Our network of public technical colleges teaches flight control and aerial photography, and needs an open source quadcopter for its workshops.
Drawings, circuits and flight code will be published with the tender, so that any later bidder can supply spares.

1. Volume: 1,000 craft a year.
2. It carries a 0.3 kg camera on our existing bracket, which takes two M3 screws 18 mm apart. Camera and bracket are up to 55 mm tall and must clear the ground. A level view ahead, 80° wide, must be free of the craft.
3. It hovers with the camera for at least 8 minutes on one pack. On a charged pack, full thrust is at least twice the loaded weight.
4. It flies on the packs we stock: three-cell lithium, 11.1 V, 3,000 mAh, hard case 96 × 47 × 25 mm, 278 g, XT60 plug. Full throttle may draw about 570 W.
5. Flying mass without camera: 1.4 kg at most.
6. It stores ready to fly in a bay 700 × 700 × 200 mm high.
7. The pack stays put in a 10 g stop. A foot withstands a 30 N horizontal knock at its tip.
8. A blade that strikes the ground may break, but the motor must stay usable. Students change propellers and legs with a screwdriver and a hex key.
9. It holds itself level, knows its position outdoors and reports by radio. Students load their own code by USB and add small sensors.
10. A low pack gives a warning, then a controlled landing. No rotor may cut out first.
11. It flies in dry weather, 0 to 40 °C.
12. The maker is a small machining and electronics workshop. It assembles by hand, and has no balancing machine and no press tools for sheet.

The designer's answer:

**What four rotors must lift**

I start with mass. A first budget of 1.1 kg proves too low: rotors 200 g, motor bases with stators 136, arms 124, plates, fins and legs 195, speed controllers 100, autopilot and radios 90, power board, plugs and screws 115, wires about 40 and the pack 278 make 1.28 kg. With the camera that is 1.58 kg, or 15.5 N, so the rotors hover at 3.9 N on average, and at about 4.1 N in front, where the camera hangs. Twice the weight asks for 7.8 N a rotor. I design for 8.9 N.

A 254 mm propeller gives that at an estimated 7,400 rpm and 0.14 N m. Thrust goes with speed squared, so loaded hover needs about 4,900 rpm and 0.061 N m: 31 W a shaft, 124 W in all. At an assumed 75 % efficiency that is 165 W, or 14.9 A, and 80 % of the pack lasts almost 10 minutes. An 8 inch propeller needs about a quarter more hover power and leaves less than 8 minutes. A 12 inch one needs longer arms and makes the craft 687 mm wide in a 700 mm bay, which is too tight to lift out by hand.

**Keeping the craft out of the picture**

A plus layout puts an arm and a rotor straight ahead of the lens. In an X the nose points between two arms, and from the front edge of the frame the motors lie 53° or more off the nose. The motor axes stand 245 mm from the centre. At blade height that leaves 13 mm between the blade tips and the fins of the dome. The two front arms are orange so that the pilot sees which way it points.

**Arms and hub**

Each arm is a 13 mm square tube of 6063-T6, wall 1 mm, 240 mm long, sawn, milled and powder coated. Full thrust bends it by 8.9 × (245 − 58.5) = 1,660 N mm at the clamp bolts. The section modulus is 178 mm³, so the stress is 9 MPa. The tube also hides the phase wires, which leave by a grommeted slot.

I could bolt the arms under one plate, but then the controllers lie in the open. Two 124 mm plates of 1.6 mm FR4 hold the tubes between them, and the 13 mm gap takes an 8 mm controller on 2 mm tape. One bolt goes through each arm in a crush sleeve, and two more straddle it farther out and stop it swinging. The plates are bare circuit boards, drilled and routed, so they need no tool of their own. Eight holes on a 103 mm circle were to let students turn the autopilot's carrier by 45°, but under four of them the tubes leave no room for screw heads. As drawn, the autopilot lies along an arm, which suits plus flight; for X the flight code turns the sensor readings by 45°.

**Direct drive, and a shaft meant to survive a strike**

A geared motor would add teeth to break and a second set of bearings. A brushless outrunner of 850 rpm/V turns the propeller directly. Its torque constant is 60 / (2π × 850) = 0.0112 N m/A. Hover takes 5.4 A against 10 A rated. Full throttle takes 12.5 A plus idle losses, above the rated 0.11 N m but below the 0.17 N m peak, so it is for short climbs only.

We buy the wound stators, magnets and bearings, and turn the base and cap from 6061-T6 and the flux ring from mild steel. Two R2-5ZZ bearings carry the shaft. A clip under the lower one takes the lift, and a wave washer takes up the end play.

I expect a striking blade to pass up to about 3 N m to the shaft before it breaks. The 3.17 mm journal has a section modulus of 3.13 mm³, which means 960 MPa. Annealed 420 stainless would bend, so the shaft is hardened to 50 HRC and then ground. Its 5 mm stud centres the propeller, two flats drive it and one M3 cap screw holds it. The propellers are moulded in PA6-GF30, two of each hand. Without a balancing machine, the bell is trimmed with putty and the propeller by scraping.

**Feet and dome**

The maker has no press tools for sheet, so the dome is four arched fins routed from 3 mm polycarbonate. They hold two hexagons of FR4, with the GPS on the lower one. The legs are separate 4 mm plates on the other side of each arm, so a broken one comes off with three screws while the other fins hold the dome.

A 30 N knock inward along the arm levers the screws against the tube: 30 × 73.5 / 7.5 = 294 N on one M3, or 58 MPa in shear. That is too much for nylon screws, so these are steel, in brass inserts. A knock across the leg bends its flat side: 30 × 63.5 / 48 mm³ = 40 MPa, against about 60 for the material. At 3 mm it would be 71 MPa.

**Pack, current and wires**

The pack hangs under the hub on its own plate, between two straps, two rubber pads and two brass end stops. The pack lies crosswise, so a 10 g stop to the side puts 0.278 × 98 = 27 N on an end stop. At the stop's tip, 12 mm down, that bends the plate beside the screw hole to 27 × 12 / 6.3 mm³ = 51 MPa, against over 300 for FR4. Fore and aft the straps must hold it. The plate hangs 17 mm below the frame on turned acetal posts. The power board, its spacers and screw heads fill 15.4 mm of that.

570 W at 11.1 V is 51 A, which suits the XT60's 60 A. Each controller has a 20 A fuse and an XT30. A tongue on the power board brings the battery socket out to where a hand reaches it. The phase wires drop through the plate windows to bullet plugs in the open, where swapping two reverses a motor.

I choose controllers with no low-voltage cut-off, because one that trips first would tip the craft over. Instead the autopilot reads the pack through a fused sense lead, beeps at 10.5 V and lands at 9.9 V. Students change that code, so a voltage detector on the power board sounds a buzzer of its own at 10.5 V, whatever code runs.

The autopilot is two boards: a processor board, and a shield with sensors and USB bridge. Students can replace the shield alone. Its USB-C socket opens to the side between two fins, where a cable reaches it. Both ride on four soft foam pads, which I estimate put their resonance near 40 Hz, half the hover speed of 80 turns a second. Such soft pads would shear or tear under the pull of a USB plug, so one hand must hold the shield while the other plugs or unplugs the cable. Slots in the carrier and the GPS platform take cable ties for added sensors.

**Putting it together**

Each motor is finished first. Its plugs drop through the arm and out of the slot, and the grommet goes on over them. The first arm is bolted between the plates, and the others slide in from outside. Then come bullets, power board, posts and battery plate from below, and carrier, autopilot and dome from above. The legs go on with the screws that hold the dome. Propellers and pack go on last.

**Against the brief**

- Volume: not shown. Only the propellers need moulds, and the plates, fins and legs are routed, but 4,000 motors a year are built and balanced by hand, so a pilot batch must be timed.
- Camera: missed in part. The holes are 18 mm apart and 65 mm above the ground, 10 more than the camera needs, and arms, motors and legs stay outside the 80° view. But the blades sweep over its outer parts, from about 14° above the horizon, so a tall picture shows them. May it be cropped there? If not, the camera must hang farther forward, loading the front rotors more.
- Hover time: almost 10 minutes by estimate, to be tested.
- Thrust: 35.6 N against 15.5 N is 2.3 times, on a charged pack. To be tested, since it rests on the propeller estimate; it falls as the pack sags.
- Pack and power: the pack fits with 0.5 mm at each end. Full throttle comes to about 570 W, to be measured.
- Mass: 1.28 kg by the budget against 1.4, to be confirmed by weighing.
- Bay: met, 601 × 601 × 178 mm in 700 × 700 × 200.
- 10 g stop: met sideways by calculation. Fore and aft it rests on the straps and rubber pads, to be tested.
- Foot knock: open. The 40 MPa leaves out the notch of the lower insert's hole; the peak there must be worked out, and the leg thickened if it is too high. A drop test must confirm the inserts and the clamp's grip along the tube.
- Strike: to be tested. The fillet at the shaft's shoulder raises the 960 MPa to about 1,400, near the yield of the hardened steel; if the shaft bends, its journal must be thicker. Propellers and legs do come off with the two hand tools.
- Levelling, position and radio: provided for, to be tested in flight. USB: provided for by the socket on the shield, to be tried on the bench. Added sensors: provided for by the slots and 24 free solder holes on the shield.
- Low pack: to be tested. The landing depends wholly on the autopilot and its sense lead. If a student's code fails there, only the buzzer on the power board warns the pilot, and whether it is heard over the rotors must be tried.
- Weather: to be tested, the pack's hover time at 0 °C and the motors' heat at 40 °C. The frame is open and only the bearings are shielded, so rain is excluded.
- Maker's limits: met, if outside firms mould the propellers and harden the shafts. Plates, fins and legs need no press tools, and balancing is by hand.
- Publication: not ready. Circuit diagrams and flight code must still be completed for the tender.

Some weak spots remain. If one rotor fails, the craft falls, so it must fly inside a net or over ground kept clear of people. The battery plug is the only isolator, and a stop that works whatever code runs is missing: a switch on its own receiver channel must cut the pulses to all four controllers. Still to be worked out are the circuit that reads this channel and gates the pulses, its place between the servo header and the controllers, and what the receiver puts out when the link drops. A lost link alone must not trip it, or a dropout would drop the craft: the flight code lands it instead. Copper in the GPS antenna's clear area may cost reception, so the board's layout must keep it out. The solder patterns of the shield's sensors and USB socket must be held against their data sheets before boards are ordered.

The model that follows has neither the cut-off nor a camera mount farther forward. Before release, the cut-off must be drawn, the cut-off, the alarm and the USB socket must be tried without propellers, also with the radio link lost, and the picture must be settled with the buyer.

design.py (build123d, millimetres) builds the pieces and their assembly, and ends with product, the parts list, where each made piece names the folder of its shop programs. Its other words: bodies: what moves as one, the first standing still; joins: how the copies of a body hold; joints: a tree, each at 0 in the pose drawn; flexible: thin and springy; cables: drawn only; order: each copy with the way it comes from, and how far; show: about six seconds of the product at work; carries: the load of its use; yearly: how many are made in a year; spec: the ratings, loads, sizes and flows of such a product; drives: what moves each axis; tools: tool points with their payload; balances: it walks, flies, swims or balances; tolerances: datums, sizes and fits that matter, by piece. Part 1 of 2:

FILE: design.py
"""Quadcopter in X layout. The nose points to +y, between the two orange arms."""

import math

from build123d import *


# ---- Airframe
ARM_ANGLES = (45, 135, 225, 315)
ROTOR_NAMES = ("front right", "front left", "rear left", "rear right")
ROTOR_HANDS = (1, -1, 1, -1)  # 1 turns anticlockwise from above
BLADE_LEAD = 3
MOTOR_RADIUS = 245
ARM_SIDE, ARM_WALL, ARM_LENGTH = 13, 1, 240
ARM_ROOT = 21  # inner end of each arm
ARM_TOP = 80
ARM_MID, ARM_BOTTOM = ARM_TOP - ARM_SIDE / 2, ARM_TOP - ARM_SIDE
ROOT_BOLT_RADIUS, CRUSH_SLEEVE_D, CRUSH_SLEEVE_HOLE = 27, 5, 5.2
WIRE_SLOT_RADIUS, WIRE_SLOT = 42.5, (18, 7)
SHAFT_CLEARANCE, DRIVER_ACCESS = 8, 6  # under the motor
LEAD_WINDOW, LEAD_WINDOW_AT = (5.4, 7.4, 1.5), 13.3  # passes the motor's bullet plugs
GROMMET_LIP, GROMMET_LINER = 1, 0.6
M3, M3_CLEAR, M3_PITCH, M3_CORE = 3, 3.2, 0.5, 2.5
LEAD_IN = 0.3
BOLT_LENGTH, FIN_SCREW_LENGTH, CARRIER_SCREW_LENGTH, BOARD_SCREW_LENGTH = 22, 22, 8, 6
POST_BOLT_LENGTH, MOTOR_SCREW_LENGTH, PROP_SCREW_LENGTH = 50, 5, 6
PAN_HEAD, PAN_SLOT, CAP_HEAD, CAP_SOCKET = (6, 1.8, 1), (0.8, 0.85), (5.5, 3), (2.5, 1.65)  # DIN 85 M3, ISO 4762 M3
NUT_HEIGHT, NUT_COLLAR, LOCK_WASHER = 2.4, (2.6, 2.2, 1.6), (7, 3.2, 0.5)  # ISO 10511 M3, DIN 137 M3

PLATE = 1.6  # bare glass-epoxy board
MAIN_SIDE, MAIN_CORNER = 124, 20
MAIN_CABLE_HOLE = 14
MOUNT_RADIUS = 51.5  # eight holes; the carrier uses the four between the arms, as the tubes leave no room for screw heads under the others
CLAMP_RADIUS, CLAMP_OFFSET = 58.5, 8.1  # the two bolts that straddle each arm
CLAMP_NEAR, CLAMP_FAR = ((CLAMP_RADIUS + side * CLAMP_OFFSET) / math.sqrt(2) for side in (-1, 1))
SIDE_WINDOW, SIDE_WINDOW_CORNER = ((9, 51.5), (9, 20.5), (30.5, 42), (30.5, 51.5)), 3
CORNER_WINDOW, CORNER_WINDOW_CORNER = ((57, 33), (55, 55), (33, 57)), 2
RAIL_HOLE, SIDE_RAIL_HOLE = (9, 57.5), (56.5, 22)
MAIN_TOP, MAIN_BOTTOM = ARM_TOP + PLATE, ARM_BOTTOM - PLATE

CARRIER_SIDE, CARRIER_CORNER, CARRIER_TURN = 90, 5, -45
CARRIER_EDGE_HOLE = 41
CARRIER_SLOT, CARRIER_SLOT_START = 3.5, 2
CARRIER_COLUMNS = ((17.5, 39), (24, 39), (30.5, 31), (37, 31))  # place, outer end
CARRIER_ROWS, CARRIER_ROW_SLOT = (20.5, 26, 31.5, 37), (27, 3)
STANDOFF_LENGTH, HEX_FLATS = 23, 5.5
CARRIER_BOTTOM = MAIN_TOP + STANDOFF_LENGTH
CARRIER_TOP = CARRIER_BOTTOM + PLATE

POST_D, POST_LENGTH = 13, 17
POST_POCKET = (9, 10)  # takes a lock nut and its driver
TRAY_WEB, TRAY_FILLET, TRAY_TONGUE = 60, 5, 18  # battery plate
TRAY_SLOT, TRAY_SLOT_PITCH, TRAY_SLOT_COUNT = (40, 3), 5.5, 5
TRAY_TOP = MAIN_BOTTOM - POST_LENGTH
TRAY_BOTTOM = TRAY_TOP - PLATE

# ---- Dome and legs: x runs outward from the innermost screw, y up from the arm's centre line
FIN, LEG = 3, 4
INSERT_D = 4  # M3 heat-set insert, as long as the leg is thick
FIN_STATIONS = (98.5, 95.5, 98.5, 95.5)  # two fins meet corners of the hexagons, two meet their sides
COAT_ROOM = 0.12  # on each side of an arm, for its powder coat
FIN_GRIP = (ARM_SIDE + M3) / 2 + COAT_ROOM  # the three screws lie on the coated tube, so that fin and leg can't rock
FIN_SCREWS = ((0, FIN_GRIP), (22.5, FIN_GRIP), (15, -FIN_GRIP))
FIN_INNER, FIN_OUTER, FIN_SHOULDER, FIN_HEEL = -5, 28.5, 12.5, -17
FIN_KNEE, FIN_CORNER, FIN_SMALL_CORNER = ((FIN_INNER, -6), (9.5, -9)), 4.5, 2.5
ARCH_CENTRE, ARCH_WIDTH = (-77, 17), 16
FIN_TIP, FIN_CHIN, FIN_TIP_CORNER = -73.5, 86.5, 1.5
FIN_SLOT_END, FIN_EYE, SLOT_PLAY = -65.8, (-66, 95.5), 0.1
TIE_AT, TIE, TIE_HEAD, TIE_HOLE = -70, (1.8, 0.8), (3.4, 3, 3), 2.2  # a cable tie laces each fin to both hexagons
TIE_BOTTOM, TIE_TOP = 87.3, 103.9  # floors of its two grooves
LEG_TOE, LEG_CROTCH = 16, (10.5, -10)
HEX_APOTHEM, HEX_RIM, HEX_CORNER, HEX_HOLE = 29.5, 5.8, 3, 2.6
WEB_SLOT, WEB_SLOT_RADII, WEB_SPOKE = 1.5, (21.5, 18.2, 14.9, 11.6, 8.3, 5), 2.5
PLATFORM_BOTTOM, RING_BOTTOM = 163, 173.5

# ---- Motor: heights from the face that stands on the arm
MOTOR_D, MOTOR_HEIGHT = 29, 32
BASE_FLANGE = 4
BASE_SHOULDER_D, TUBE_D, TUBE_BORE, TUBE_TOP = 12, 10, 6.5, 22
MOUNT_ALONG, MOUNT_ACROSS = 16, 19  # M3 pattern of 28 mm outrunners
VENT_D, VENT_RADIUS = 4.5, 10
LEAD_RADIUS, BASE_LEAD_SLOT, SLEEVE_WALL = 12.1, (7.2, 2.8), 0.4
BEARING_BORE, BEARING_D, BEARING_WIDTH, BEARING_SPLIT = 3.175, 7.938, 3.571, 4.6  # R2-5ZZ
BALL_D, BALL_CIRCLE, RING_GAP = 1.2, 5.6, 0.05
BEARING_SEAT, JOURNAL_D, SHAFT_BOTTOM = 7.96, 3.17, -2.5  # outer rings bonded, inner rings sliding
THRUST_RING = (4.5, 3.2, 0.5)  # one on each inner ring
PRELOAD_WASHER, PRELOAD_FREE = (8.5, 3.3, 0.5), 0.9  # takes up the rotor's end play, its crown on the upper thrust ring and its tips on the cap
PRELOAD_SEAT = TUBE_TOP + THRUST_RING[2]
CAP_BOSS_END = PRELOAD_SEAT + PRELOAD_WASHER[2]
JOURNAL_ROOT = 0.5  # radius at the shoulder of the hardened journal, inside the cap and clear of the washer
SHAFT_SHOULDER = CAP_BOSS_END + JOURNAL_ROOT
CLIP_GROOVE, CLIP_D, CLIP_THICK, CLIP_PLAY = 2.3, 6, 0.6, 0.05  # DIN 6799
CLIP_SEAT = -THRUST_RING[2] - CLIP_THICK
STATOR_D, STATOR_BOTTOM, STATOR_HEIGHT, STATOR_TEETH = 22.5, 7.5, 12, 12
YOKE_D, TOOTH_WIDTH, SHOE_THICK, SLOT_MOUTH = 12.8, 1.8, 0.9, 1.4
COIL_SECTIONS = ((6.5, 3.3, 1.6), (9.9, 5.1, 2.3))  # radius, width, end turn
CROSSOVER_RADII, CROSSOVER_LIFT, CROSSOVER_THICK = (6.8, 5.8), 0.3, 0.8
MAGNET_COUNT, MAGNET_WIDTH, MAGNET_BORE = 14, 4.2, 23
GLUE_GAP = 0.03
RING_BORE, RING_START, RING_LENGTH = 27, 4.5, 18
CAP_SEAT = RING_START + RING_LENGTH
CAP_RIM, CAP_TOP_D = 2.5, 26
CAP_BORE, CAP_ROOF, CAP_BOSS_D, CAP_HOLE = 23.4, 2.2, 9, 5
RIB_HEIGHT, RIB_PLAY = 1.5, 0.1  # the ribs space the magnets
MAGNET_TOP = STATOR_BOTTOM + STATOR_HEIGHT
RING_PRESS, SHAFT_PRESS = 0.07, 0.03  # both carry the motor's torque, cold and hot

# ---- Propeller, and the head of the shaft that carries it
FLANGE_D, FLANGE_THICK, COLLAR_D, COLLAR_FLATS, COLLAR_HEIGHT = 9.5, 1, 7, 5.5, 2.4
HUB_D, HUB_BELOW, HUB_ABOVE, HUB_EDGE, DRAFT = 10, 6, 5, 0.6, 1
HUB_BORE, HUB_PLAY, HUB_SOCKET = 5, 0.15, 2.6  # the reamed bore of 10 inch propellers, and the socket for the collar
STUD_PLAY, HUB_NIP = 0.01, 0.1  # the screw nips the hub and then seats on the steel stud
STUD_THREAD, STUD_DRILLED = 7, 9
HUB_SEAT = MOTOR_HEIGHT + FLANGE_THICK
BLADE_PLANE = HUB_SEAT + HUB_BELOW
HUB_TOP = BLADE_PLANE + HUB_ABOVE
STUD_TOP = HUB_TOP - HUB_NIP
BLADE_EDGE, BLADE_CAMBER = 0.8, 0.035
BLADE = (  # radius, leading edge, trailing edge, rise across the chord, thickness
    (3.4, 3, -3, 2, 6), (6, 4, -3.1, 2.9, 4.7), (9, 5.6, -2.9, 4, 3.9), (15, 8.2, -2.2, 5.6, 3.3), (22, 10, -2.6, 6.8, 2.9),
    (30, 11, -5, 7.4, 2.6), (40, 12, -9, 7.6, 2.3), (50, 12.6, -12, 7.6, 2.1), (60, 13, -13.5, 7.5, 2),
    (72, 13, -13.8, 6.8, 1.8), (85, 12.6, -13.3, 5.5, 1.6), (100, 11, -12, 4.2, 1.4), (112, 8.6, -9.7, 3, 1.2),
    (120, 6.2, -7.4, 2.1, 1.1), (124.5, 4.1, -5.2, 1.3, 1), (127, 1.4, -2.5, 0.6, 1))

# ---- Electrics
BOARD, PITCH, PIN, PIN_HOLE, CONTACT = 1.6, 2.54, 0.64, 1, 0.61  # 0.1 inch headers
PAD_SIZE, PAD_CORNER = (20, 16, 2), 2  # foam tape
DAMPER_SIZE = (8, 6, 4)  # soft open-cell foam, 0.05 MPa: on four the autopilot resonates at 40 Hz, half the hover speed
APM_AT, APM_WIDTH, SHIELD_LENGTH, APM_NOSE, BOARD_CORNER = (4, -3), 41, 76, 3, 1
DAMPER_COLUMNS, DAMPER_SPREAD = (-17.5, 30.5), 12  # each bridges a slot of the carrier
STACK_PINS, STACK_AT, STACK_SOCKET, PIN_LENGTH, PIN_TAIL = 22, (-8.8, 19.05), 7.1, 6, 2.6
SOCKET_GROOVE = 0.3
SERVO_COLUMNS, SERVO_ROWS, SERVO_FACE = 16, 3, SHIELD_LENGTH / 2 + APM_NOSE
MOTOR_COLUMNS, RADIO_COLUMN, SERVO_PLUG = (15, 13, 14, 12), 7, (14, 2.5, 7.6)  # outputs 1, 3, 2, 4 and input 1
APM_BOTTOM = CARRIER_TOP + DAMPER_SIZE[2]
SHIELD_BOTTOM = APM_BOTTOM + BOARD + STACK_SOCKET + PITCH
SPARE_PINS, SPARE_X, ANALOG_COLUMNS, ANALOG_AT = 12, 36.2, 4, (-25, -13)  # the shield's solder holes
SH_PITCH, SH_DEPTH, SH_HEIGHT, SH_WALL, SH_INSERT, SH_GRIP, SH_INSET = 1, 4.25, 2.9, 0.5, 3, 2.5, 0.8  # JST SH
SH_PORTS = {"GPS": (6, 0), "Radio": (4, -11), "Sense": (2, 10)}  # ways, place on the shield's rear edge
USB, USB_WALL, USB_MOUTH, USB_TONGUE, USB_X = (7.3, 8.94, 3.16), 0.3, 6.2, (6.7, 0.7), 27  # USB-C, on the shield's edge toward the front right arm
GPS_AT, GPS_TURN, GPS_BOARD, GPS_MODULE_X = (-1, -10.5), 45, (32, 19.5), 7
GPS_CAN, GPS_CERAMIC, GPS_PATCH, GPS_FEED = (16, 2.4), (15, 4), (11.5, 0.1), (2.2, 0.5, 1)
GPS_BOTTOM = PLATFORM_BOTTOM + PLATE + PAD_SIZE[2]
RECEIVER, RECEIVER_AT, RECEIVER_COLUMNS = (41, 25, 12), (-17.5, 18.5), 8
RADIO, RADIO_AT = (33, 25, 9), (-19, -10)
ESC, ESC_AT, ESC_PAD_AT, UNIT_CORNER = (38, 22, 8), (-1, -42), (0, -39), 2
ESC_MID = ARM_BOTTOM + PAD_SIZE[2] + ESC[2] / 2
BULLET_D, BULLET_PIN, BULLET_LENGTHS = 5, (3.5, 6), (10, 6)  # 3.5 mm bullets
BULLET_AT, BULLET_LANES = -11.5, (-35.5, -41, -46.5)  # in the open, under the lower plate
BULLET_MID = MAIN_BOTTOM - BULLET_D / 2
POWER_SIDE, POWER_CORNER, SPACER_LENGTH = 60, 6, 12
POWER_TOP = MAIN_BOTTOM - SPACER_LENGTH
BUZZER, BUZZER_PITCH, BUZZER_AT = (12, 9.5), 7.6, (0, -11)  # low-voltage alarm, on the power board
XT30, XT30_AT, XT30_PITCH, XT30_SNOUT, XT30_PLUG = (6, 10, 5.2), -8.5, 5, (6, 8.6, 3.8), 10  # Amass XT30
XT60, XT60_AT, XT60_PITCH, XT60_SNOUT, XT60_PLUG = (14, 15.5, 8.2), 7.2, 7.2, (7.5, 13.5, 6.2), 8  # Amass XT60
XT60_FACE, TONGUE_WIDTH, TONGUE_CORNER = 48, 19, 2  # a tongue brings the battery plug within a hand's reach
XT30_PIN, XT60_PIN = (1.9, 8.05), (2.7, 16.35)  # hole, and its distance from the edge
XT_PIN_PLAY, PLUG_GRIP = 0.3, 0.015
BATTERY, BATTERY_CORNER = (96, 47, 25), 3  # short hard-case pack
STRAP_WIDTH, STRAP_THICK, STRAP_AT, STRAP_SLOT = 16, 1.2, 20, (19, 3)
GRIP_SIZE, GRIP_AT = (40, 12, 1), 34  # non-slip rubber
STOP_PLAY = 0.5  # between each end of the pack and its stop
STOP_AT = (BATTERY[0] + HEX_FLATS) / 2 + STOP_PLAY
BATTERY_TOP = TRAY_BOTTOM - GRIP_SIZE[2]

ON_BASE = (Align.CENTER, Align.CENTER, Align.MIN)
HANGING = (Align.CENTER, Align.CENTER, Align.MAX)
FORWARD = (Align.MIN, Align.CENTER, Align.CENTER)
BACKWARD = (Align.MAX, Align.CENTER, Align.CENTER)


def quadrants(x, y):
    return [(sx * x, sy * y) for sx, sy in ((1, 1), (-1, 1), (-1, -1), (1, -1))]


def polar(radius, angle):
    return radius * math.cos(math.radians(angle)), radius * math.sin(math.radians(angle))


def corners_at(sketch, *points):
    return [sketch.vertices().sort_by_distance((*point, 0))[0] for point in points]


def rounded_polygon(points, radius):
    with BuildSketch() as shape:
        Polygon(*points, align=None)
        fillet(shape.vertices(), radius)
    return shape.sketch


ROOT_BOLTS = [polar(ROOT_BOLT_RADIUS, angle) for angle in ARM_ANGLES]
POST_BOLTS, NUT_BOLTS = quadrants(CLAMP_NEAR, CLAMP_FAR), quadrants(CLAMP_FAR, CLAMP_NEAR)
STANDOFFS = [polar(MOUNT_RADIUS, angle + CARRIER_TURN) for angle in ARM_ANGLES]
EDGE_SCREWS = [(side * CARRIER_EDGE_HOLE, 0) for side in (-1, 1)]
BATTERY_STOPS = [(side * STOP_AT, 0) for side in (-1, 1)]


# ---------------------------------------------------------------- airframe
def make_arm():
    """Square tube along x from its inner end."""
    motor, half = MOTOR_RADIUS - ARM_ROOT, ARM_SIDE / 2
    screws = [(motor + side * MOUNT_ALONG / 2, 0) for side in (-1, 1)]
    with BuildPart() as arm:
        with BuildSketch(Plane.YZ):
            Rectangle(ARM_SIDE, ARM_SIDE)
            Rectangle(ARM_SIDE - 2 * ARM_WALL, ARM_SIDE - 2 * ARM_WALL, mode=Mode.SUBTRACT)
        extrude(amount=ARM_LENGTH)
        with Locations((ROOT_BOLT_RADIUS - ARM_ROOT, 0, half)):
            Hole(M3_CLEAR / 2)
        with BuildSketch():  # motor seat in the upper wall
            with Locations((motor, 0)):
                Circle(SHAFT_CLEARANCE / 2)
            with Locations(*screws):
                Circle(M3_CLEAR / 2)
            with Locations((motor - LEAD_WINDOW_AT, 0)):
                RectangleRounded(*LEAD_WINDOW)
        extrude(amount=half, mode=Mode.SUBTRACT)
        with BuildSketch():  # ways for the root bolt's sleeve, and for the motor screws and their key
            with Locations((ROOT_BOLT_RADIUS - ARM_ROOT, 0)):
                Circle(CRUSH_SLEEVE_HOLE / 2)
            with Locations(*screws):
                Circle(DRIVER_ACCESS / 2)
        extrude(amount=-half, mode=Mode.SUBTRACT)
        with BuildSketch(Plane.XZ):  # the phase wires leave here
            with Locations((WIRE_SLOT_RADIUS - ARM_ROOT, 0)):
                SlotOverall(*WIRE_SLOT)
        extrude(amount=half, mode=Mode.SUBTRACT)
    return arm.part


def make_main_plate():
    with BuildPart() as plate:
        with BuildSketch():
            RectangleRounded(MAIN_SIDE, MAIN_SIDE, MAIN_CORNER)
            side_window = rounded_polygon(SIDE_WINDOW, SIDE_WINDOW_CORNER)
            with PolarLocations(0, 4):
                add(side_window, mode=Mode.SUBTRACT)
                add(side_window.mirror(Plane.YZ), mode=Mode.SUBTRACT)
                add(rounded_polygon(CORNER_WINDOW, CORNER_WINDOW_CORNER), mode=Mode.SUBTRACT)
        extrude(amount=PLATE)
        Hole(MAIN_CABLE_HOLE / 2)
        with PolarLocations(MOUNT_RADIUS, 8):
            Hole(M3_CLEAR / 2)
        with Locations(*ROOT_BOLTS, *POST_BOLTS, *NUT_BOLTS):
            Hole(M3_CLEAR / 2)
        with Locations(*quadrants(*RAIL_HOLE), *quadrants(*RAIL_HOLE[::-1]), *quadrants(*SIDE_RAIL_HOLE)):  # for accessories
            Hole(M3_CLEAR / 2)
    return plate.part


def make_carrier_plate():
    with BuildPart() as plate:
        with BuildSketch():
            RectangleRounded(CARRIER_SIDE, CARRIER_SIDE, CARRIER_CORNER)
            for x, end in CARRIER_COLUMNS:
                with Locations(*quadrants(x, (CARRIER_SLOT_START + end) / 2)):
                    SlotOverall(end - CARRIER_SLOT_START, CARRIER_SLOT, rotation=90, mode=Mode.SUBTRACT)
            with Locations(*[(0, side * y) for y in CARRIER_ROWS for side in (-1, 1)]):
                SlotOverall(*CARRIER_ROW_SLOT, mode=Mode.SUBTRACT)
        extrude(amount=PLATE)
        with PolarLocations(MOUNT_RADIUS, 4, 45):
            Hole(M3_CLEAR / 2)
        with Locations(*EDGE_SCREWS):
            Hole(M3_CLEAR / 2)
    return plate.part


def make_battery_plate():
    inner, outer = CLAMP_NEAR - POST_D / 2, CLAMP_NEAR + POST_D / 2
    with BuildPart() as plate:
        with BuildSketch() as outline:
            Rectangle(2 * CLAMP_NEAR, TRAY_WEB)
            with Locations((-CLAMP_NEAR, 0), (CLAMP_NEAR, 0)):
                SlotCenterToCenter(2 * CLAMP_FAR, POST_D, rotation=90)
            RectangleRounded(2 * (STOP_AT + TRAY_FILLET), TRAY_TONGUE, TRAY_FILLET)  # a tongue for each end stop
            fillet(corners_at(outline, *quadrants(inner, TRAY_WEB / 2), *quadrants(outer, TRAY_TONGUE / 2)), TRAY_FILLET)
            with Locations(*quadrants(STRAP_AT, (BATTERY[1] + STRAP_THICK) / 2)):
                SlotOverall(*STRAP_SLOT, mode=Mode.SUBTRACT)
            with GridLocations(0, TRAY_SLOT_PITCH, 1, TRAY_SLOT_COUNT):
                SlotOverall(*TRAY_SLOT, mode=Mode.SUBTRACT)
        extrude(amount=PLATE)
        with Locations(*POST_BOLTS, *BATTERY_STOPS):
            Hole(M3_CLEAR / 2)
    return plate.part


def make_post():
    """A plain spacer on a through bolt. Its pocket covers the arm's lock nut above the battery plate, and holds the plate's own below it."""
    with BuildPart() as post:
        Cylinder(POST_D / 2, POST_LENGTH, align=ON_BASE)
        chamfer(post.edges().filter_by(GeomType.CIRCLE), LEAD_IN)
        with Locations((0, 0, POST_LENGTH)):
            CounterBoreHole(M3_CLEAR / 2, POST_POCKET[0] / 2, POST_POCKET[1])
    return post.part


def make_dome_fin():
    cx, cy = ARCH_CENTRE
    inner = FIN_INNER - cx
    outer = inner + ARCH_WIDTH
    crown = (FIN_TIP, cy + math.sqrt(outer**2 - (FIN_TIP - cx) ** 2))
    throat = (cx + math.sqrt(inner**2 - (FIN_CHIN - cy) ** 2), FIN_CHIN)
    heel = ((cx + outer + 1, FIN_HEEL), (FIN_OUTER, FIN_HEEL))
    shoulder = ((FIN_OUTER, FIN_SHOULDER), (cx + outer, FIN_SHOULDER))
    with BuildPart() as fin:
        with BuildSketch() as outline:
            with BuildLine():
                Polyline((FIN_INNER, cy), *FIN_KNEE, *heel, *shoulder, (cx + outer, cy))
                RadiusArc((cx + outer, cy), crown, -outer)
                Polyline(crown, (FIN_TIP, FIN_CHIN), throat)
                RadiusArc(throat, (FIN_INNER, cy), inner)
            make_face()
            fillet(corners_at(outline, *heel), FIN_SMALL_CORNER)
            fillet(corners_at(outline, *FIN_KNEE, shoulder[0]), FIN_CORNER)
            fillet(corners_at(outline, shoulder[1]), FIN_CORNER - 0.5)
            fillet(corners_at(outline, crown, (FIN_TIP, FIN_CHIN)), FIN_TIP_CORNER)
            with Locations(*[(FIN_TIP, z - ARM_MID + (PLATE + SLOT_PLAY) / 2) for z in (PLATFORM_BOTTOM, RING_BOTTOM)]):
                SlotCenterToCenter(2 * (FIN_SLOT_END - FIN_TIP), PLATE + SLOT_PLAY, mode=Mode.SUBTRACT)  # for the hexagons
            with Locations((TIE_AT, TIE_BOTTOM - TIE[0]), (TIE_AT, TIE_TOP + TIE[0])):  # grooves for the tie
                RectangleRounded(TIE[0] + 2 * TIE[1], 2 * TIE[0], TIE[1], mode=Mode.SUBTRACT)
        extrude(amount=FIN)
        with Locations(*FIN_SCREWS, FIN_EYE):
            Hole(M3_CLEAR / 2)
    return fin.part


def make_leg():
    with BuildPart() as leg:
        with BuildSketch():
            add(rounded_polygon([(FIN_INNER, FIN_SHOULDER), FIN_KNEE[0], LEG_CROTCH, (LEG_TOE, -ARM_MID),
                                 (FIN_OUTER, -ARM_MID), (FIN_OUTER, FIN_SHOULDER)], FIN_CORNER))
        extrude(amount=LEG)
        with Locations(*FIN_SCREWS):
            Hole(INSERT_D / 2)
    return leg.part


def hexagon_blank():
    """The outline that both hexagons share: two tie holes astride each fin, and one at each other corner and side."""
    middle = HEX_APOTHEM - HEX_RIM / 2
    with BuildSketch() as blank:
        RegularPolygon(HEX_APOTHEM, 6, major_radius=False, rotation=30)
        fillet(blank.vertices(), HEX_CORNER)
        for angle, station in zip(ARM_ANGLES, FIN_STATIONS):
            with Locations(Rot(0, 0, angle) * Pos(station + TIE_AT, -(ARM_SIDE + FIN) / 2)), GridLocations(0, FIN + TIE[1], 1, 2):
                Circle(TIE_HOLE / 2, mode=Mode.SUBTRACT)
        with Locations(*[polar(middle / math.cos(math.radians(a % 60)), a) for a in range(0, 360, 30) if a % 90 != 30]):
            Circle(HEX_HOLE / 2, mode=Mode.SUBTRACT)
    return blank.sketch


def make_dome_ring():
    with BuildPart() as ring:
        with BuildSketch():
            add(hexagon_blank())
            opening = [polar((HEX_APOTHEM - HEX_RIM) / math.cos(math.pi / 6), a) for a in range(30, 390, 60)]
            add(rounded_polygon(opening, HEX_CORNER), mode=Mode.SUBTRACT)
        extrude(amount=PLATE)
    return ring.part


def make_dome_platform():
    with BuildPart() as platform:
        with BuildSketch():
            add(hexagon_blank())
            for radius in WEB_SLOT_RADII:
                with PolarLocations(radius, 6):
                    SlotOverall(2 * radius * math.tan(math.pi / 6) - WEB_SPOKE, WEB_SLOT, rotation=90, mode=Mode.SUBTRACT)
        extrude(amount=PLATE)
    return platform.part


def make_foam_pad(size=PAD_SIZE):
    with BuildPart() as pad:
        with BuildSketch():
            RectangleRounded(*size[:2], PAD_CORNER)
        extrude(amount=size[2])
    return pad.part


def make_damper_pad():
    return make_foam_pad(DAMPER_SIZE)


def make_grip_pad():
    return make_foam_pad(GRIP_SIZE)


# ---------------------------------------------------------------- motor
def make_motor_base():
    with BuildPart() as base:
        Cylinder(MOTOR_D / 2, BASE_FLANGE, align=ON_BASE)
        Cylinder(BASE_SHOULDER_D / 2, STATOR_BOTTOM, align=ON_BASE)
        Cylinder(TUBE_D / 2, TUBE_TOP, align=ON_BASE)
        Hole(TUBE_BORE / 2)
        with Locations((0, 0, 0), (0, 0, TUBE_TOP - BEARING_WIDTH)):  # bearing seats
            Cylinder(BEARING_SEAT / 2, BEARING_WIDTH, align=ON_BASE, mode=Mode.SUBTRACT)
        ends = base.edges().filter_by(GeomType.CIRCLE).group_by(Axis.Z)
        chamfer(ends[0] + ends[-1], LEAD_IN)
        with BuildSketch():
            with PolarLocations(MOUNT_ALONG / 2, 2):  # tapped M3
                Circle(M3 / 2)
            with PolarLocations(MOUNT_ACROSS / 2, 2, 90):  # tapped M3
                Circle(M3 / 2)
            with PolarLocations(VENT_RADIUS, 4, 45):
                Circle(VENT_D / 2)
            with Locations((-LEAD_RADIUS, 0)):
                SlotOverall(*BASE_LEAD_SLOT, rotation=90)
        extrude(amount=BASE_FLANGE, mode=Mode.SUBTRACT)
    return base.part


def make_motor_cap():
    """Heights as in the motor. The finished bell is balanced with putty inside the cap."""
    spigot, bore, bottom, roof = (RING_BORE + RING_PRESS) / 2, CAP_HOLE / 2, MAGNET_TOP - RIB_HEIGHT, MOTOR_HEIGHT - CAP_ROOF
    with BuildPart() as cap:
        with BuildSketch(Plane.XZ):
            Polygon((bore, MOTOR_HEIGHT), (bore, CAP_BOSS_END), (CAP_BOSS_D / 2, CAP_BOSS_END),
                    (CAP_BOSS_D / 2, roof), (CAP_BORE / 2, roof), (CAP_BORE / 2, bottom),
                    (spigot - LEAD_IN, bottom), (spigot, bottom + LEAD_IN), (spigot, CAP_SEAT), (MOTOR_D / 2, CAP_SEAT),
                    (MOTOR_D / 2, CAP_SEAT + CAP_RIM), (CAP_TOP_D / 2, MOTOR_HEIGHT), align=None)
        revolve(axis=Axis.Z)
        chamfer(cap.edges().group_by(Axis.Z)[-1].sort_by(SortBy.RADIUS)[0], LEAD_IN)
        with BuildSketch(Plane.XY.offset(bottom)):  # a gap for each magnet
            with PolarLocations((CAP_BORE + RING_BORE) / 4, MAGNET_COUNT):
                Rectangle(RING_BORE - CAP_BORE, MAGNET_WIDTH + RIB_PLAY)
        extrude(amount=RIB_HEIGHT, mode=Mode.SUBTRACT)
    return cap.part


def make_flux_ring():
    with BuildPart() as ring:
        Cylinder(MOTOR_D / 2, RING_LENGTH, align=ON_BASE)
        Hole(RING_BORE / 2)
        chamfer(ring.edges().group_by(Axis.Z)[-1].sort_by(SortBy.RADIUS)[0], LEAD_IN)
    return ring.part


def make_motor_shaft():
    """Heights as in the motor. The cap is pressed up to the flange, on which the hub stands; the stud centres the hub and two flats drive it."""
    steps = ((JOURNAL_D, SHAFT_BOTTOM, SHAFT_SHOULDER), (CAP_HOLE + SHAFT_PRESS, SHAFT_SHOULDER, MOTOR_HEIGHT), (FLANGE_D, MOTOR_HEIGHT, HUB_SEAT),
             (COLLAR_D, HUB_SEAT, HUB_SEAT + COLLAR_HEIGHT), (HUB_BORE - STUD_PLAY, HUB_SEAT + COLLAR_HEIGHT, STUD_TOP))
    corners = [(d / 2, z) for d, *ends in steps for z in ends]
    with BuildPart() as shaft:
        with BuildSketch(Plane.XZ) as profile:
            Polygon((0, SHAFT_BOTTOM), *corners, (0, STUD_TOP), align=None)
            chamfer(corners_at(profile, corners[0], corners[2], corners[-3], corners[-1]), LEAD_IN)
            fillet(corners_at(profile, corners[1]), JOURNAL_ROOT)
            with Locations((CLIP_GROOVE / 2, CLIP_SEAT)):
                Rectangle(JOURNAL_D, CLIP_THICK + CLIP_PLAY, align=Align.MIN, mode=Mode.SUBTRACT)
        revolve(axis=Axis.Z)
        with Locations((0, 0, HUB_SEAT)), PolarLocations(COLLAR_FLATS / 2, 2, 90):
            Box(COLLAR_D, COLLAR_D, COLLAR_HEIGHT, align=(Align.MIN, Align.CENTER, Align.MIN), mode=Mode.SUBTRACT)
        with Locations((0, 0, STUD_TOP)):  # tapped M3
            CounterBoreHole(M3_CORE / 2, M3 / 2, STUD_THREAD, STUD_DRILLED)
    return shaft.part


def make_stator():
    """Stack of 0.35 mm laminations, epoxy coated."""
    with BuildPart() as stator:
        with BuildSketch():
            Circle(STATOR_D / 2)
            Circle(STATOR_D / 2 - SHOE_THICK, mode=Mode.SUBTRACT)
            with PolarLocations(STATOR_D / 2, STATOR_TEETH, 180 / STATOR_TEETH):
                Rectangle(3 * SHOE_THICK, SLOT_MOUTH, mode=Mode.SUBTRACT)
            with PolarLocations(0, STATOR_TEETH):
                Rectangle((STATOR_D - SHOE_THICK) / 2, TOOTH_WIDTH, align=(Align.MIN, Align.CENTER))
            Circle(YOKE_D / 2)
            Circle(TUBE_D / 2 + GLUE_GAP, mode=Mode.SUBTRACT)
        extrude(amount=STATOR_HEIGHT)
    return stator.part


def make_winding():
    """Twelve coils in three phases, wound AabBCcaABbcC and joined in delta, with their crossover wires."""
    with BuildPart() as coil:
        for radius, width, end_turn in COIL_SECTIONS:
            with BuildSketch(Plane.YZ.offset(radius)):
                with Locations((0, STATOR_HEIGHT / 2)):
                    RectangleRounded(width, STATOR_HEIGHT + 2 * end_turn, 0.4 * width)
        loft()
        Box(STATOR_D, TOOTH_WIDTH, STATOR_HEIGHT, align=ON_BASE, mode=Mode.SUBTRACT)
    with BuildPart() as winding:
        with PolarLocations(0, STATOR_TEETH):
            add(coil.part)
        with BuildSketch(Plane.XY.offset(STATOR_HEIGHT + CROSSOVER_LIFT)):
            Circle(CROSSOVER_RADII[0])
            Circle(CROSSOVER_RADII[1], mode=Mode.SUBTRACT)
        extrude(amount=CROSSOVER_THICK)
    return winding.part


def make_magnet():
    """An arc segment about the motor's axis."""
    with BuildPart() as magnet:
        with BuildSketch():
            Circle(RING_BORE / 2 - GLUE_GAP)
            Circle(MAGNET_BORE / 2, mode=Mode.SUBTRACT)
            Rectangle(RING_BORE, MAGNET_WIDTH, align=(Align.MIN, Align.CENTER), mode=Mode.INTERSECT)
        extrude(amount=STATOR_HEIGHT)
    return magnet.part


def make_ring(outside, bore, height, edge=0):
    with BuildPart() as ring:
        Cylinder(outside / 2, height, align=ON_BASE)
        if edge:
            chamfer(ring.edges().filter_by(GeomType.CIRCLE), edge)
        Hole(bore / 2)
    return ring.part


def make_inner_ring():
    with BuildPart() as ring:
        add(make_ring(BEARING_SPLIT, BEARING_BORE, BEARING_WIDTH))
        with Locations((0, 0, BEARING_WIDTH / 2)):
            Torus(BALL_CIRCLE / 2, BALL_D / 2)
    return ring.part


def make_outer_ring():
    with BuildPart() as ring:
        add(make_ring(BEARING_D, BEARING_SPLIT + 2 * RING_GAP, BEARING_WIDTH, LEAD_IN))
        with Locations((0, 0, BEARING_WIDTH / 2)):
            Torus(BALL_CIRCLE / 2, BALL_D / 2 + RING_GAP, mode=Mode.SUBTRACT)
    return ring.part


def make_lead_sleeve():
    """Lines the way of the three leads through the motor's base and the arm's wall."""
    with BuildPart() as sleeve:
        with BuildSketch():
            SlotOverall(*BASE_LEAD_SLOT, rotation=90)
            SlotOverall(*(size - 2 * SLEEVE_WALL for size in BASE_LEAD_SLOT), rotation=90, mode=Mode.SUBTRACT)
        extrude(amount=BASE_FLANGE + ARM_WALL)
    return sleeve.part


def make_e_clip():
    with BuildPart() as clip:
        with BuildSketch():
            Circle(CLIP_D / 2)
            Circle(CLIP_GROOVE / 2, mode=Mode.SUBTRACT)
            Rectangle(CLIP_D, 0.85 * CLIP_GROOVE, align=(Align.MIN, Align.CENTER), mode=Mode.SUBTRACT)
        extrude(amount=CLIP_THICK)
    return clip.part


# ---------------------------------------------------------------- propeller
def camber_line(row, share):
    """The point (y, z) of a blade section's middle line, at that share of the chord behind the leading edge."""
    _, lead, trail, rise, _ = row
    return lead + (trail - lead) * share, rise * (0.5 - share) + 4 * BLADE_CAMBER * (lead - trail) * share * (1 - share)


def blade_section(row):
    shares = (0, 0.06, 0.16, 0.33, 0.55, 0.78, 1)
    middle = [camber_line(row, s) for s in shares]
    halves = [(BLADE_EDGE + (row[4] - BLADE_EDGE) * 2.6 * math.sqrt(s) * (1 - s)) / 2 for s in shares]
    back, face = ([(y, z + side * h) for (y, z), h in zip(middle, halves)] for side in (1, -1))
    with BuildSketch(Plane.YZ.offset(row[0])) as section:
        with BuildLine():
            Spline(*back)
            Line(back[-1], face[-1])
            Spline(*face[::-1])
            Line(face[0], back[0])
        make_face()
    return section.sketch


def make_propeller_ccw():
    """Blades along x, about the middle plane z = 0. It is balanced on its reamed bore, by scraping the heavier blade."""
    slope, socket = math.tan(math.radians(DRAFT)), (COLLAR_D + HUB_PLAY) / 2
    with BuildPart() as blade:
        loft([blade_section(row) for row in BLADE])
    with BuildPart() as propeller:
        with BuildSketch(Plane.XZ) as hub:
            top, bottom = (HUB_D / 2 - HUB_ABOVE * slope, HUB_ABOVE), (HUB_D / 2 - HUB_BELOW * slope, -HUB_BELOW)
            Polygon((0, -HUB_BELOW), bottom, (HUB_D / 2, 0), top, (0, HUB_ABOVE), align=None)
            fillet(corners_at(hub, top), HUB_EDGE)
        revolve(axis=Axis.Z)
        with PolarLocations(0, 2):
            add(blade.part)
        with BuildSketch(Plane.XY.offset(-HUB_BELOW)):  # socket for the shaft's collar
            Circle(socket)
            Rectangle(HUB_D, COLLAR_FLATS + HUB_PLAY, mode=Mode.INTERSECT)
        extrude(amount=HUB_SOCKET, mode=Mode.SUBTRACT)
        chamfer(propeller.faces().filter_by(Plane.XY).sort_by(Axis.Z)[0].inner_wires()[0].edges(), LEAD_IN)
        Hole(HUB_BORE / 2)
    return propeller.part


def make_propeller_cw():
    with BuildPart() as propeller:
        add(make_propeller_ccw())
        mirror(about=Plane.XZ, mode=Mode.REPLACE)
    return propeller.part


# ---------------------------------------------------------------- circuit boards
def pin_row(count, middle=0):
    return [middle + PITCH * (k - (count - 1) / 2) for k in range(count)]


STACK_HOLES = [(x, side * STACK_AT[1]) for side in (-1, 1) for x in pin_row(STACK_PINS, STACK_AT[0])]
SPARE_HOLES = [(SPARE_X, y) for y in pin_row(SPARE_PINS)]
ANALOG_HOLES = [(x, y) for x in pin_row(ANALOG_COLUMNS, ANALOG_AT[0]) for y in pin_row(SERVO_ROWS, ANALOG_AT[1])]
SENSE_HOLES = [(x, 0) for x in pin_row(2)]
BUZZER_HOLES = [(BUZZER_AT[0] + side * BUZZER_PITCH / 2, BUZZER_AT[1]) for side in (-1, 1)]
SERVO_YS = pin_row(SERVO_COLUMNS)
SERVO_XS = [-PITCH * (k + 1.5) for k in range(SERVO_ROWS)]  # behind the header's face
SERVO_HOLES = [(SERVO_FACE + x, y) for y in SERVO_YS for x in SERVO_XS]


def make_board(length, width, corner, holes=(), shift=0):
    with BuildPart() as board:
        with BuildSketch():
            with Locations((shift, 0)):
                RectangleRounded(length, width, corner)
            if holes:
                with Locations(*holes):
                    Circle(PIN_HOLE / 2, mode=Mode.SUBTRACT)
        extrude(amount=BOARD)
    return board.part


def make_processor_board():
    return make_board(SHIELD_LENGTH + APM_NOSE, APM_WIDTH, BOARD_CORNER, STACK_HOLES + SERVO_HOLES, shift=APM_NOSE / 2)


def make_sensor_shield():
    return make_board(SHIELD_LENGTH, APM_WIDTH, BOARD_CORNER, STACK_HOLES + SPARE_HOLES + ANALOG_HOLES)


def make_gps_board():
    return make_board(*GPS_BOARD, BOARD_CORNER)


def make_power_board():
    with BuildPart() as board:
        with BuildSketch() as outline:
            RectangleRounded(POWER_SIDE, POWER_SIDE, POWER_CORNER)
            with Locations((XT60_FACE / 2, XT60_AT)):
                Rectangle(XT60_FACE, TONGUE_WIDTH)
            fillet(corners_at(outline, *[(x, XT60_AT + side * TONGUE_WIDTH / 2) for x in (POWER_SIDE / 2, XT60_FACE) for side in (-1, 1)]), TONGUE_CORNER)
        extrude(amount=BOARD)
        with Locations(*SENSE_HOLES, *BUZZER_HOLES):
            Hole(PIN_HOLE / 2)
        with Locations(*ROOT_BOLTS):
            Hole(M3_CLEAR / 2)
        with PolarLocations(0, 4), Locations((XT30_AT, XT30_PIN[1] - POWER_SIDE / 2)), GridLocations(XT30_PITCH, 0, 2, 1):
            Hole(XT30_PIN[0] / 2)
        with Locations((XT60_FACE - XT60_PIN[1], XT60_AT)), GridLocations(0, XT60_PITCH, 1, 2):
            Hole(XT60_PIN[0] / 2)
    return board.part


# ---------------------------------------------------------------- bought electrics
def make_stack_socket():
    with BuildPart() as socket:
        Box(STACK_PINS * PITCH, PITCH, STACK_SOCKET, align=ON_BASE)
        with GridLocations(PITCH, 0, STACK_PINS, 1):
            Box(PIN, PIN, PIN_TAIL, align=HANGING)
            with Locations((0, 0, STACK_SOCKET)):
                Box(CONTACT, CONTACT, PIN_LENGTH + 0.5, align=HANGING, mode=Mode.SUBTRACT)
        with GridLocations(PITCH, PITCH, STACK_PINS - 1, 2):  # a groove between each two ways
            Box(SOCKET_GROOVE, 2 * SOCKET_GROOVE, STACK_SOCKET, align=ON_BASE, mode=Mode.SUBTRACT)
    return socket.part


def make_stack_header():
    with BuildPart() as header:
        Box(STACK_PINS * PITCH, PITCH, PITCH, align=HANGING)
        with GridLocations(PITCH, 0, STACK_PINS, 1), Locations((0, 0, PIN_TAIL)):
            Box(PIN, PIN, PIN_TAIL + PITCH + PIN_LENGTH, align=HANGING)
    return header.part


def make_servo_header():
    """Angled pins in three rows; x = 0 is the face that the plugs meet."""
    with BuildPart() as column:
        for row, x in enumerate(SERVO_XS):
            with Locations((x - PIN / 2, 0, (row + 0.5) * PITCH)):
                Box(PIN_LENGTH - x + PIN / 2, PIN, PIN, align=FORWARD)
            with Locations((x, 0, -PIN_TAIL)):
                Box(PIN, PIN, PIN_TAIL + (row + 0.5) * PITCH, align=ON_BASE)
    with BuildPart() as header:
        Box(PITCH, SERVO_COLUMNS * PITCH, SERVO_ROWS * PITCH, align=(Align.MAX, Align.CENTER, Align.MIN))
        with Locations(*[(0, y) for y in SERVO_YS]):
            add(column.part)
    return header.part


def make_servo_plug():
    with BuildPart() as plug:
        Box(*SERVO_PLUG, align=FORWARD)
        with Locations(*[(0, 0, PITCH * k) for k in (-1, 0, 1)]):
            Box(PIN_LENGTH + 0.5, CONTACT, CONTACT, align=FORWARD, mode=Mode.SUBTRACT)
    return plug.part


def make_sh_socket(ways):
    """Stands on z = 0 with its mouth at x = 0, open to +x."""
    with BuildPart() as socket:
        with Locations((0, 0, SH_HEIGHT / 2)):
            Box(SH_DEPTH, ways + 2, SH_HEIGHT, align=BACKWARD)
            Box(SH_INSERT, ways + 2 - 2 * SH_WALL, SH_HEIGHT - 2 * SH_WALL, align=BACKWARD, mode=Mode.SUBTRACT)
    return socket.part


def make_sh_plug(ways):
    with BuildPart() as plug:
        with Locations((0, 0, SH_HEIGHT / 2)):
            Box(SH_INSERT, ways + 2 - 2 * SH_WALL + 2 * PLUG_GRIP, SH_HEIGHT - 2 * SH_WALL + 2 * PLUG_GRIP, align=BACKWARD)
            Box(SH_GRIP, ways + 2, SH_HEIGHT - SH_WALL, align=FORWARD)
    return plug.part


def make_usb_socket():
    """Stands on z = 0 with its mouth at x = 0, open to +x."""
    depth, width, height = USB
    with BuildPart() as socket:
        with BuildSketch(Plane.YZ):
            with Locations((0, height / 2)):
                SlotOverall(width, height)
        extrude(amount=-depth)
        with BuildSketch(Plane.YZ):
            with Locations((0, height / 2)):
                SlotOverall(width - 2 * USB_WALL, height - 2 * USB_WALL)
                Rectangle(*USB_TONGUE, mode=Mode.SUBTRACT)
        extrude(amount=-USB_MOUTH, mode=Mode.SUBTRACT)
    return socket.part


def make_alarm_buzzer():
    with BuildPart() as buzzer:
        Cylinder(BUZZER[0] / 2, BUZZER[1], align=ON_BASE)
        with GridLocations(BUZZER_PITCH, 0, 2, 1):
            Cylinder(PIN / 2, PIN_TAIL, align=HANGING)
    return buzzer.part


def keyed_section(size, wall=0):
    """The outline of an XT connector, with two corners cut off so that it mates one way only."""
    with BuildSketch(Plane.YZ) as section:
        Rectangle(size[1] - 2 * wall, size[2] - 2 * wall)
        chamfer(section.vertices().group_by(Axis.X)[-1], size[2] / 4)
    return section.sketch


def make_xt_half(size, back, ahead, snout, hollow):
    """Half of an XT pair about its mating face x = 0: the body lies back or ahead of it, and a snout stands out or is sunk in."""
    with BuildPart() as half:
        extrude(keyed_section(size), amount=ahead or -back)
        extrude(keyed_section(snout, PLUG_GRIP * hollow), amount=snout[0] * (1 if bool(ahead) == hollow else -1), mode=Mode.SUBTRACT if hollow else Mode.ADD)
    return half.part


def make_xt_socket(size, snout, hollow, pitch, pin):
    """The half that lies on the board, with its two angled solder pins."""
    radius, setback = (pin[0] - XT_PIN_PLAY) / 2, pin[1]
    with BuildPart() as socket:
        add(make_xt_half(size, size[0], 0, snout, hollow))
        with Locations((-setback, 0)), GridLocations(0, pitch, 1, 2):
            Box(setback - size[0], radius, radius, align=FORWARD)
            with Locations((0, 0, radius)):
                Cylinder(radius, radius + size[2] / 2 + PIN_TAIL, align=HANGING)
    return socket.part


def make_bullet_socket():
    with BuildPart() as socket:
        Cylinder(BULLET_D / 2, BULLET_LENGTHS[0], align=HANGING)
        Cylinder(BULLET_PIN[0] / 2, BULLET_PIN[1], align=HANGING, mode=Mode.SUBTRACT)
    return socket.part


def make_bullet_plug():
    with BuildPart() as plug:
        Cylinder(BULLET_D / 2, BULLET_LENGTHS[1], align=ON_BASE)
        Cylinder(BULLET_PIN[0] / 2, BULLET_PIN[1], align=HANGING)
    return plug.part


def make_sleeved_unit(size, corner):
    """A board in its shrink sleeve or a pack in its case, centred on the origin."""
    with BuildPart() as unit:
        Box(*size)
        fillet(unit.edges().filter_by(Axis.X), corner)
    return unit.part


def make_receiver():
    with BuildPart() as receiver:
        Box(*RECEIVER)
        fillet(receiver.edges().filter_by(Axis.X), UNIT_CORNER)
        with BuildSketch(Plane.YZ.offset(RECEIVER[0] / 2)):
            with GridLocations(PITCH, PITCH, RECEIVER_COLUMNS, SERVO_ROWS):
                Rectangle(PIN, PIN)
        extrude(amount=PIN_LENGTH)
    return receiver.part


def make_gps_module():
    with BuildPart() as module:
        Box(GPS_CAN[0], GPS_CAN[0], GPS_CAN[1], align=ON_BASE)
        with BuildSketch(Plane.XY.offset(GPS_CAN[1])):
            RectangleRounded(GPS_CERAMIC[0], GPS_CERAMIC[0], BOARD_CORNER)
        extrude(amount=GPS_CERAMIC[1])
    return module.part


def make_gps_patch():
    with BuildPart() as patch:
        Box(GPS_PATCH[0], GPS_PATCH[0], GPS_PATCH[1], align=ON_BASE)
        with Locations((GPS_FEED[2], 0)):
            Cylinder(GPS_FEED[0] / 2, GPS_FEED[1], align=ON_BASE)
    return patch.part


def make_strap():
    """A closed band about x, round the battery and over its plate; z = 0 is the plate's top."""
    height = TRAY_TOP - BATTERY_TOP + BATTERY[2]
    with BuildPart() as strap:
        with BuildSketch(Plane.YZ):
            for grow, mode in ((STRAP_THICK, Mode.ADD), (0, Mode.SUBTRACT)):
                with BuildSketch(mode=Mode.PRIVATE) as loop:
                    with Locations((0, -height / 2)):
                        Rectangle(BATTERY[1] + 2 * grow, height + 2 * grow)
                    fillet(loop.vertices().group_by(Axis.Y)[0], BATTERY_CORNER + grow)
                    fillet(loop.vertices().group_by(Axis.Y)[-1], 0.5 + grow)
                add(loop.sketch, mode=mode)
        extrude(amount=STRAP_WIDTH / 2, both=True)
    return strap.part


def make_dome_tie():
    """Drawn tight round the tip of a fin, in the fin's frame."""
    width, thick = TIE
    with BuildPart() as tie:
        with BuildSketch(Plane.YZ.offset(TIE_AT)), Locations(((TIE_BOTTOM + TIE_TOP) / 2, FIN / 2)):
            RectangleRounded(TIE_TOP - TIE_BOTTOM + 2 * thick, FIN + 2 * thick, thick)
            Rectangle(TIE_TOP - TIE_BOTTOM, FIN, mode=Mode.SUBTRACT)
        extrude(amount=width / 2, both=True)
        with Locations((TIE_AT, FIN_EYE[1], FIN)):
            Box(*TIE_HEAD, align=ON_BASE)
    return tie.part


def make_grommet():
    """Lines the arm's wire slot; the wall lies between z = 0 and z = ARM_WALL."""
    length, width = WIRE_SLOT
    with BuildPart() as grommet:
        for z in (-GROMMET_LIP, ARM_WALL):
            with BuildSketch(Plane.XY.offset(z)):
                SlotOverall(length + 2 * GROMMET_LIP, width + 2 * GROMMET_LIP)
            extrude(amount=GROMMET_LIP)
        with BuildSketch():
            SlotOverall(length, width)
        extrude(amount=ARM_WALL)
        with BuildSketch():
            SlotOverall(length - 2 * GROMMET_LINER, width - 2 * GROMMET_LINER)
        extrude(amount=ARM_SIDE, both=True, mode=Mode.SUBTRACT)
    return grommet.part


# ---------------------------------------------------------------- fasteners
def make_pan_screw(length):
    head_d, head_height, head_edge = PAN_HEAD
    with BuildPart() as screw:
        Cylinder(head_d / 2, head_height, align=ON_BASE)
        fillet(screw.edges().sort_by(Axis.Z)[-1], head_edge)
        with Locations((0, 0, head_height)):
            Box(head_d, *PAN_SLOT, align=HANGING, mode=Mode.SUBTRACT)
        Cylinder(M3 / 2, length, align=HANGING)
        chamfer(screw.edges().sort_by(Axis.Z)[0], LEAD_IN)
    return screw.part

def make_cap_screw(length):
    with BuildPart() as screw:
        Cylinder(M3 / 2, length, align=HANGING)
        Cylinder(CAP_HEAD[0] / 2, CAP_HEAD[1], align=ON_BASE)
        ends = screw.edges().sort_by(Axis.Z)
        chamfer([ends[0], ends[-1]], LEAD_IN)
        with BuildSketch(Plane.XY.offset(CAP_HEAD[1])):
            RegularPolygon(CAP_SOCKET[0] / 2, 6, major_radius=False)
        extrude(amount=-CAP_SOCKET[1], mode=Mode.SUBTRACT)
    return screw.part


def make_insert():
    with BuildPart() as insert:
        Cylinder(INSERT_D / 2, LEG, align=HANGING)
        Hole(M3 / 2)
    return insert.part


def make_hex_spacer(length):
    with BuildPart() as spacer:
        with BuildSketch():
            RegularPolygon(HEX_FLATS / 2, 6, major_radius=False)
        extrude(amount=length)
        Hole(M3 / 2)
    return spacer.part


def make_lock_nut():
    with BuildPart() as nut:
        add(make_hex_spacer(NUT_HEIGHT))
        with Locations((0, 0, NUT_HEIGHT)):
            Cone(*NUT_COLLAR, align=ON_BASE)
        Hole(M3 / 2)
    return nut.part


# ---------------------------------------------------------------- places
FLIP = Rot(180, 0, 0)
ARMS = [Rot(0, 0, angle) * Pos(0, 0, ARM_MID) for angle in ARM_ANGLES]
SIDES = [Rot(0, 0, angle + 135) for angle in ARM_ANGLES]  # each arm's controller lies at -y of this frame, behind the arm's closed side
MOTORS = [Rot(0, 0, angle) * Pos(MOTOR_RADIUS, 0, ARM_TOP) for angle in ARM_ANGLES]
ROTORS = [motor * Rot(0, 0, 90 + hand * BLADE_LEAD) for motor, hand in zip(MOTORS, ROTOR_HANDS)]
BEARING_HEIGHTS = (0, TUBE_TOP - BEARING_WIDTH)
FINS = [arm * Pos(station, -ARM_SIDE / 2, 0) * Rot(90, 0, 0) for arm, station in zip(ARMS, FIN_STATIONS)]
BULLETS = [side * Pos(BULLET_AT, y, BULLET_MID) * Rot(0, -90, 0) for side in SIDES for y in BULLET_LANES]
CARRIER = Rot(0, 0, CARRIER_TURN)
APM = CARRIER * Pos(*APM_AT, APM_BOTTOM)
SHIELD = CARRIER * Pos(*APM_AT, SHIELD_BOTTOM)
GPS = Rot(0, 0, GPS_TURN) * Pos(*GPS_AT, GPS_BOTTOM)
PORTS = {name: SHIELD * Pos(SH_INSET - SHIELD_LENGTH / 2, y, BOARD) * Rot(0, 0, 180) for name, (_, y) in SH_PORTS.items()}
GPS_PORT = GPS * Pos(SH_INSET - GPS_BOARD[0] / 2, 0, BOARD) * Rot(0, 0, 180)
USB_PORT = SHIELD * Pos(USB_X, APM_WIDTH / 2, BOARD) * Rot(0, 0, 90)
RECEIVER_PLACE = CARRIER * Pos(*RECEIVER_AT, CARRIER_BOTTOM - PAD_SIZE[2] - RECEIVER[2] / 2)
RADIO_PLACE = CARRIER * Pos(*RADIO_AT, CARRIER_BOTTOM - PAD_SIZE[2] - RADIO[2] / 2)
SERVO_PLUGS = [APM * Pos(SERVO_FACE, SERVO_YS[k], BOARD + 1.5 * PITCH) for k in (*MOTOR_COLUMNS, RADIO_COLUMN)]
SERVO_PLUGS.append(RECEIVER_PLACE * Pos(RECEIVER[0] / 2, -PITCH * (RECEIVER_COLUMNS - 1) / 2, 0))
OUTLETS = [side * Pos(XT30_AT, -POWER_SIDE / 2, POWER_TOP + XT30[2] / 2) * Rot(0, 0, -90) for side in SIDES]
INLET = Pos(XT60_FACE, XT60_AT, POWER_TOP + XT60[2] / 2)
PADS = [
    *[side * Pos(*ESC_PAD_AT, ARM_BOTTOM) * Rot(0, 0, 90) for side in SIDES],
    *[CARRIER * Pos(*at, CARRIER_BOTTOM - PAD_SIZE[2]) for at in (RECEIVER_AT, RADIO_AT)],
    GPS * Pos(0, 0, -PAD_SIZE[2]),
]
DAMPERS = [CARRIER * Pos(x, APM_AT[1] + side * DAMPER_SPREAD, CARRIER_TOP) for x in DAMPER_COLUMNS for side in (-1, 1)]
CARRIER_SCREWS = [
    *[Pos(*at, 0) * place for place in (Pos(0, 0, ARM_TOP) * FLIP, Pos(0, 0, CARRIER_TOP)) for at in STANDOFFS],
    *[CARRIER * Pos(*at, CARRIER_TOP) for at in EDGE_SCREWS],
]
LOCK_NUTS = [
    *[Pos(*at, MAIN_BOTTOM) * FLIP for at in NUT_BOLTS + POST_BOLTS],
    *[Pos(*at, TRAY_BOTTOM - POST_LENGTH + POST_POCKET[1]) * FLIP for at in POST_BOLTS],
]

if __name__ == "__main__":
    arm, main_plate, post, fin, leg = make_arm(), make_main_plate(), make_post(), make_dome_fin(), make_leg()
    base, cap, flux_ring, shaft = make_motor_base(), make_motor_cap(), make_flux_ring(), make_motor_shaft()
    stator, winding, magnet, clip = make_stator(), make_winding(), make_magnet(), make_e_clip()
    outer_ring, inner_ring, preload_washer = make_outer_ring(), make_inner_ring(), make_ring(*PRELOAD_WASHER)
    thrust_ring, sleeve, propeller_ccw, propeller_cw = make_ring(*THRUST_RING), make_lead_sleeve(), make_propeller_ccw(), make_propeller_cw()
    pad, damper, grip, strap, tie, grommet = make_foam_pad(), make_damper_pad(), make_grip_pad(), make_strap(), make_dome_tie(), make_grommet()
    bolt, post_bolt, fin_screw = (make_pan_screw(length) for length in (BOLT_LENGTH, POST_BOLT_LENGTH, FIN_SCREW_LENGTH))
    carrier_screw, board_screw = make_pan_screw(CARRIER_SCREW_LENGTH), make_pan_screw(BOARD_SCREW_LENGTH)
    motor_screw, propeller_screw = make_cap_screw(MOTOR_SCREW_LENGTH), make_cap_screw(PROP_SCREW_LENGTH)
    washer, plain_nut = make_ring(*LOCK_WASHER), make_hex_spacer(NUT_HEIGHT)
    standoff, spacer, lock_nut = make_hex_spacer(STANDOFF_LENGTH), make_hex_spacer(SPACER_LENGTH), make_lock_nut()
    insert, crush_sleeve = make_insert(), make_ring(CRUSH_SLEEVE_D, M3_CLEAR, ARM_SIDE - ARM_WALL)
    controller, bullet_socket, bullet_plug = make_sleeved_unit(ESC, UNIT_CORNER), make_bullet_socket(), make_bullet_plug()
    outlet, supply_plug = make_xt_socket(XT30, XT30_SNOUT, False, XT30_PITCH, XT30_PIN), make_xt_half(XT30, 0, XT30_PLUG, XT30_SNOUT, True)
    stack_socket, stack_header, servo_plug = make_stack_socket(), make_stack_header(), make_servo_plug()
    sockets = {name: make_sh_socket(ways) for name, (ways, _) in SH_PORTS.items()}
    plugs = {name: make_sh_plug(ways) for name, (ways, _) in SH_PORTS.items()}

    assembly = Compound(children=[
        *[Pos(0, 0, z) * main_plate for z in (MAIN_BOTTOM, ARM_TOP)],  # Main plate
        *[place * Pos(ARM_ROOT, 0, 0) * arm for place in ARMS[:2]],  # Front arm
        *[place * Pos(ARM_ROOT, 0, 0) * arm for place in ARMS[2:]],  # Rear arm
        *[place * Pos(WIRE_SLOT_RADIUS, ARM_WALL - ARM_SIDE / 2, 0) * Rot(90, 0, 0) * grommet for place in ARMS],  # Grommet
        *[Pos(*at, ARM_BOTTOM) * crush_sleeve for at in ROOT_BOLTS],  # Crush sleeve
        *[Pos(*at, MAIN_TOP) * bolt for at in ROOT_BOLTS + NUT_BOLTS],  # Frame bolt
        *[Pos(*at, MAIN_TOP) * post_bolt for at in POST_BOLTS],  # Post bolt
        *[place * lock_nut for place in LOCK_NUTS],  # Lock nut
        *[Pos(*at, 0) * place * post for place in (Pos(0, 0, TRAY_TOP), Pos(0, 0, TRAY_BOTTOM) * FLIP) for at in POST_BOLTS],  # Post
        Pos(0, 0, TRAY_BOTTOM) * make_battery_plate(),  # Battery plate-1
        *[Pos(side * GRIP_AT, 0, BATTERY_TOP) * Rot(0, 0, 90) * grip for side in (-1, 1)],  # Grip pad
        *[Pos(*at, TRAY_BOTTOM - SPACER_LENGTH) * Rot(0, 0, 90) * spacer for at in BATTERY_STOPS],  # Battery stop
        *[Pos(*at, TRAY_TOP) * board_screw for at in BATTERY_STOPS],  # Stop screw
        *[Pos(*at, MAIN_TOP) * standoff for at in STANDOFFS],  # Standoff
        *[place * carrier_screw for place in CARRIER_SCREWS],  # Carrier screw
        *[CARRIER * Pos(*at, CARRIER_BOTTOM) * FLIP * plain_nut for at in EDGE_SCREWS],  # Carrier nut
        CARRIER * Pos(0, 0, CARRIER_BOTTOM) * make_carrier_plate(),  # Carrier plate-1
        *[place * fin for place in FINS],  # Dome fin
        *[place * Pos(0, 0, -ARM_SIDE - LEG) * leg for place in FINS],  # Leg
        *[place * Pos(*at, -ARM_SIDE - LEG) * FLIP * insert for place in FINS for at in FIN_SCREWS],  # Leg insert
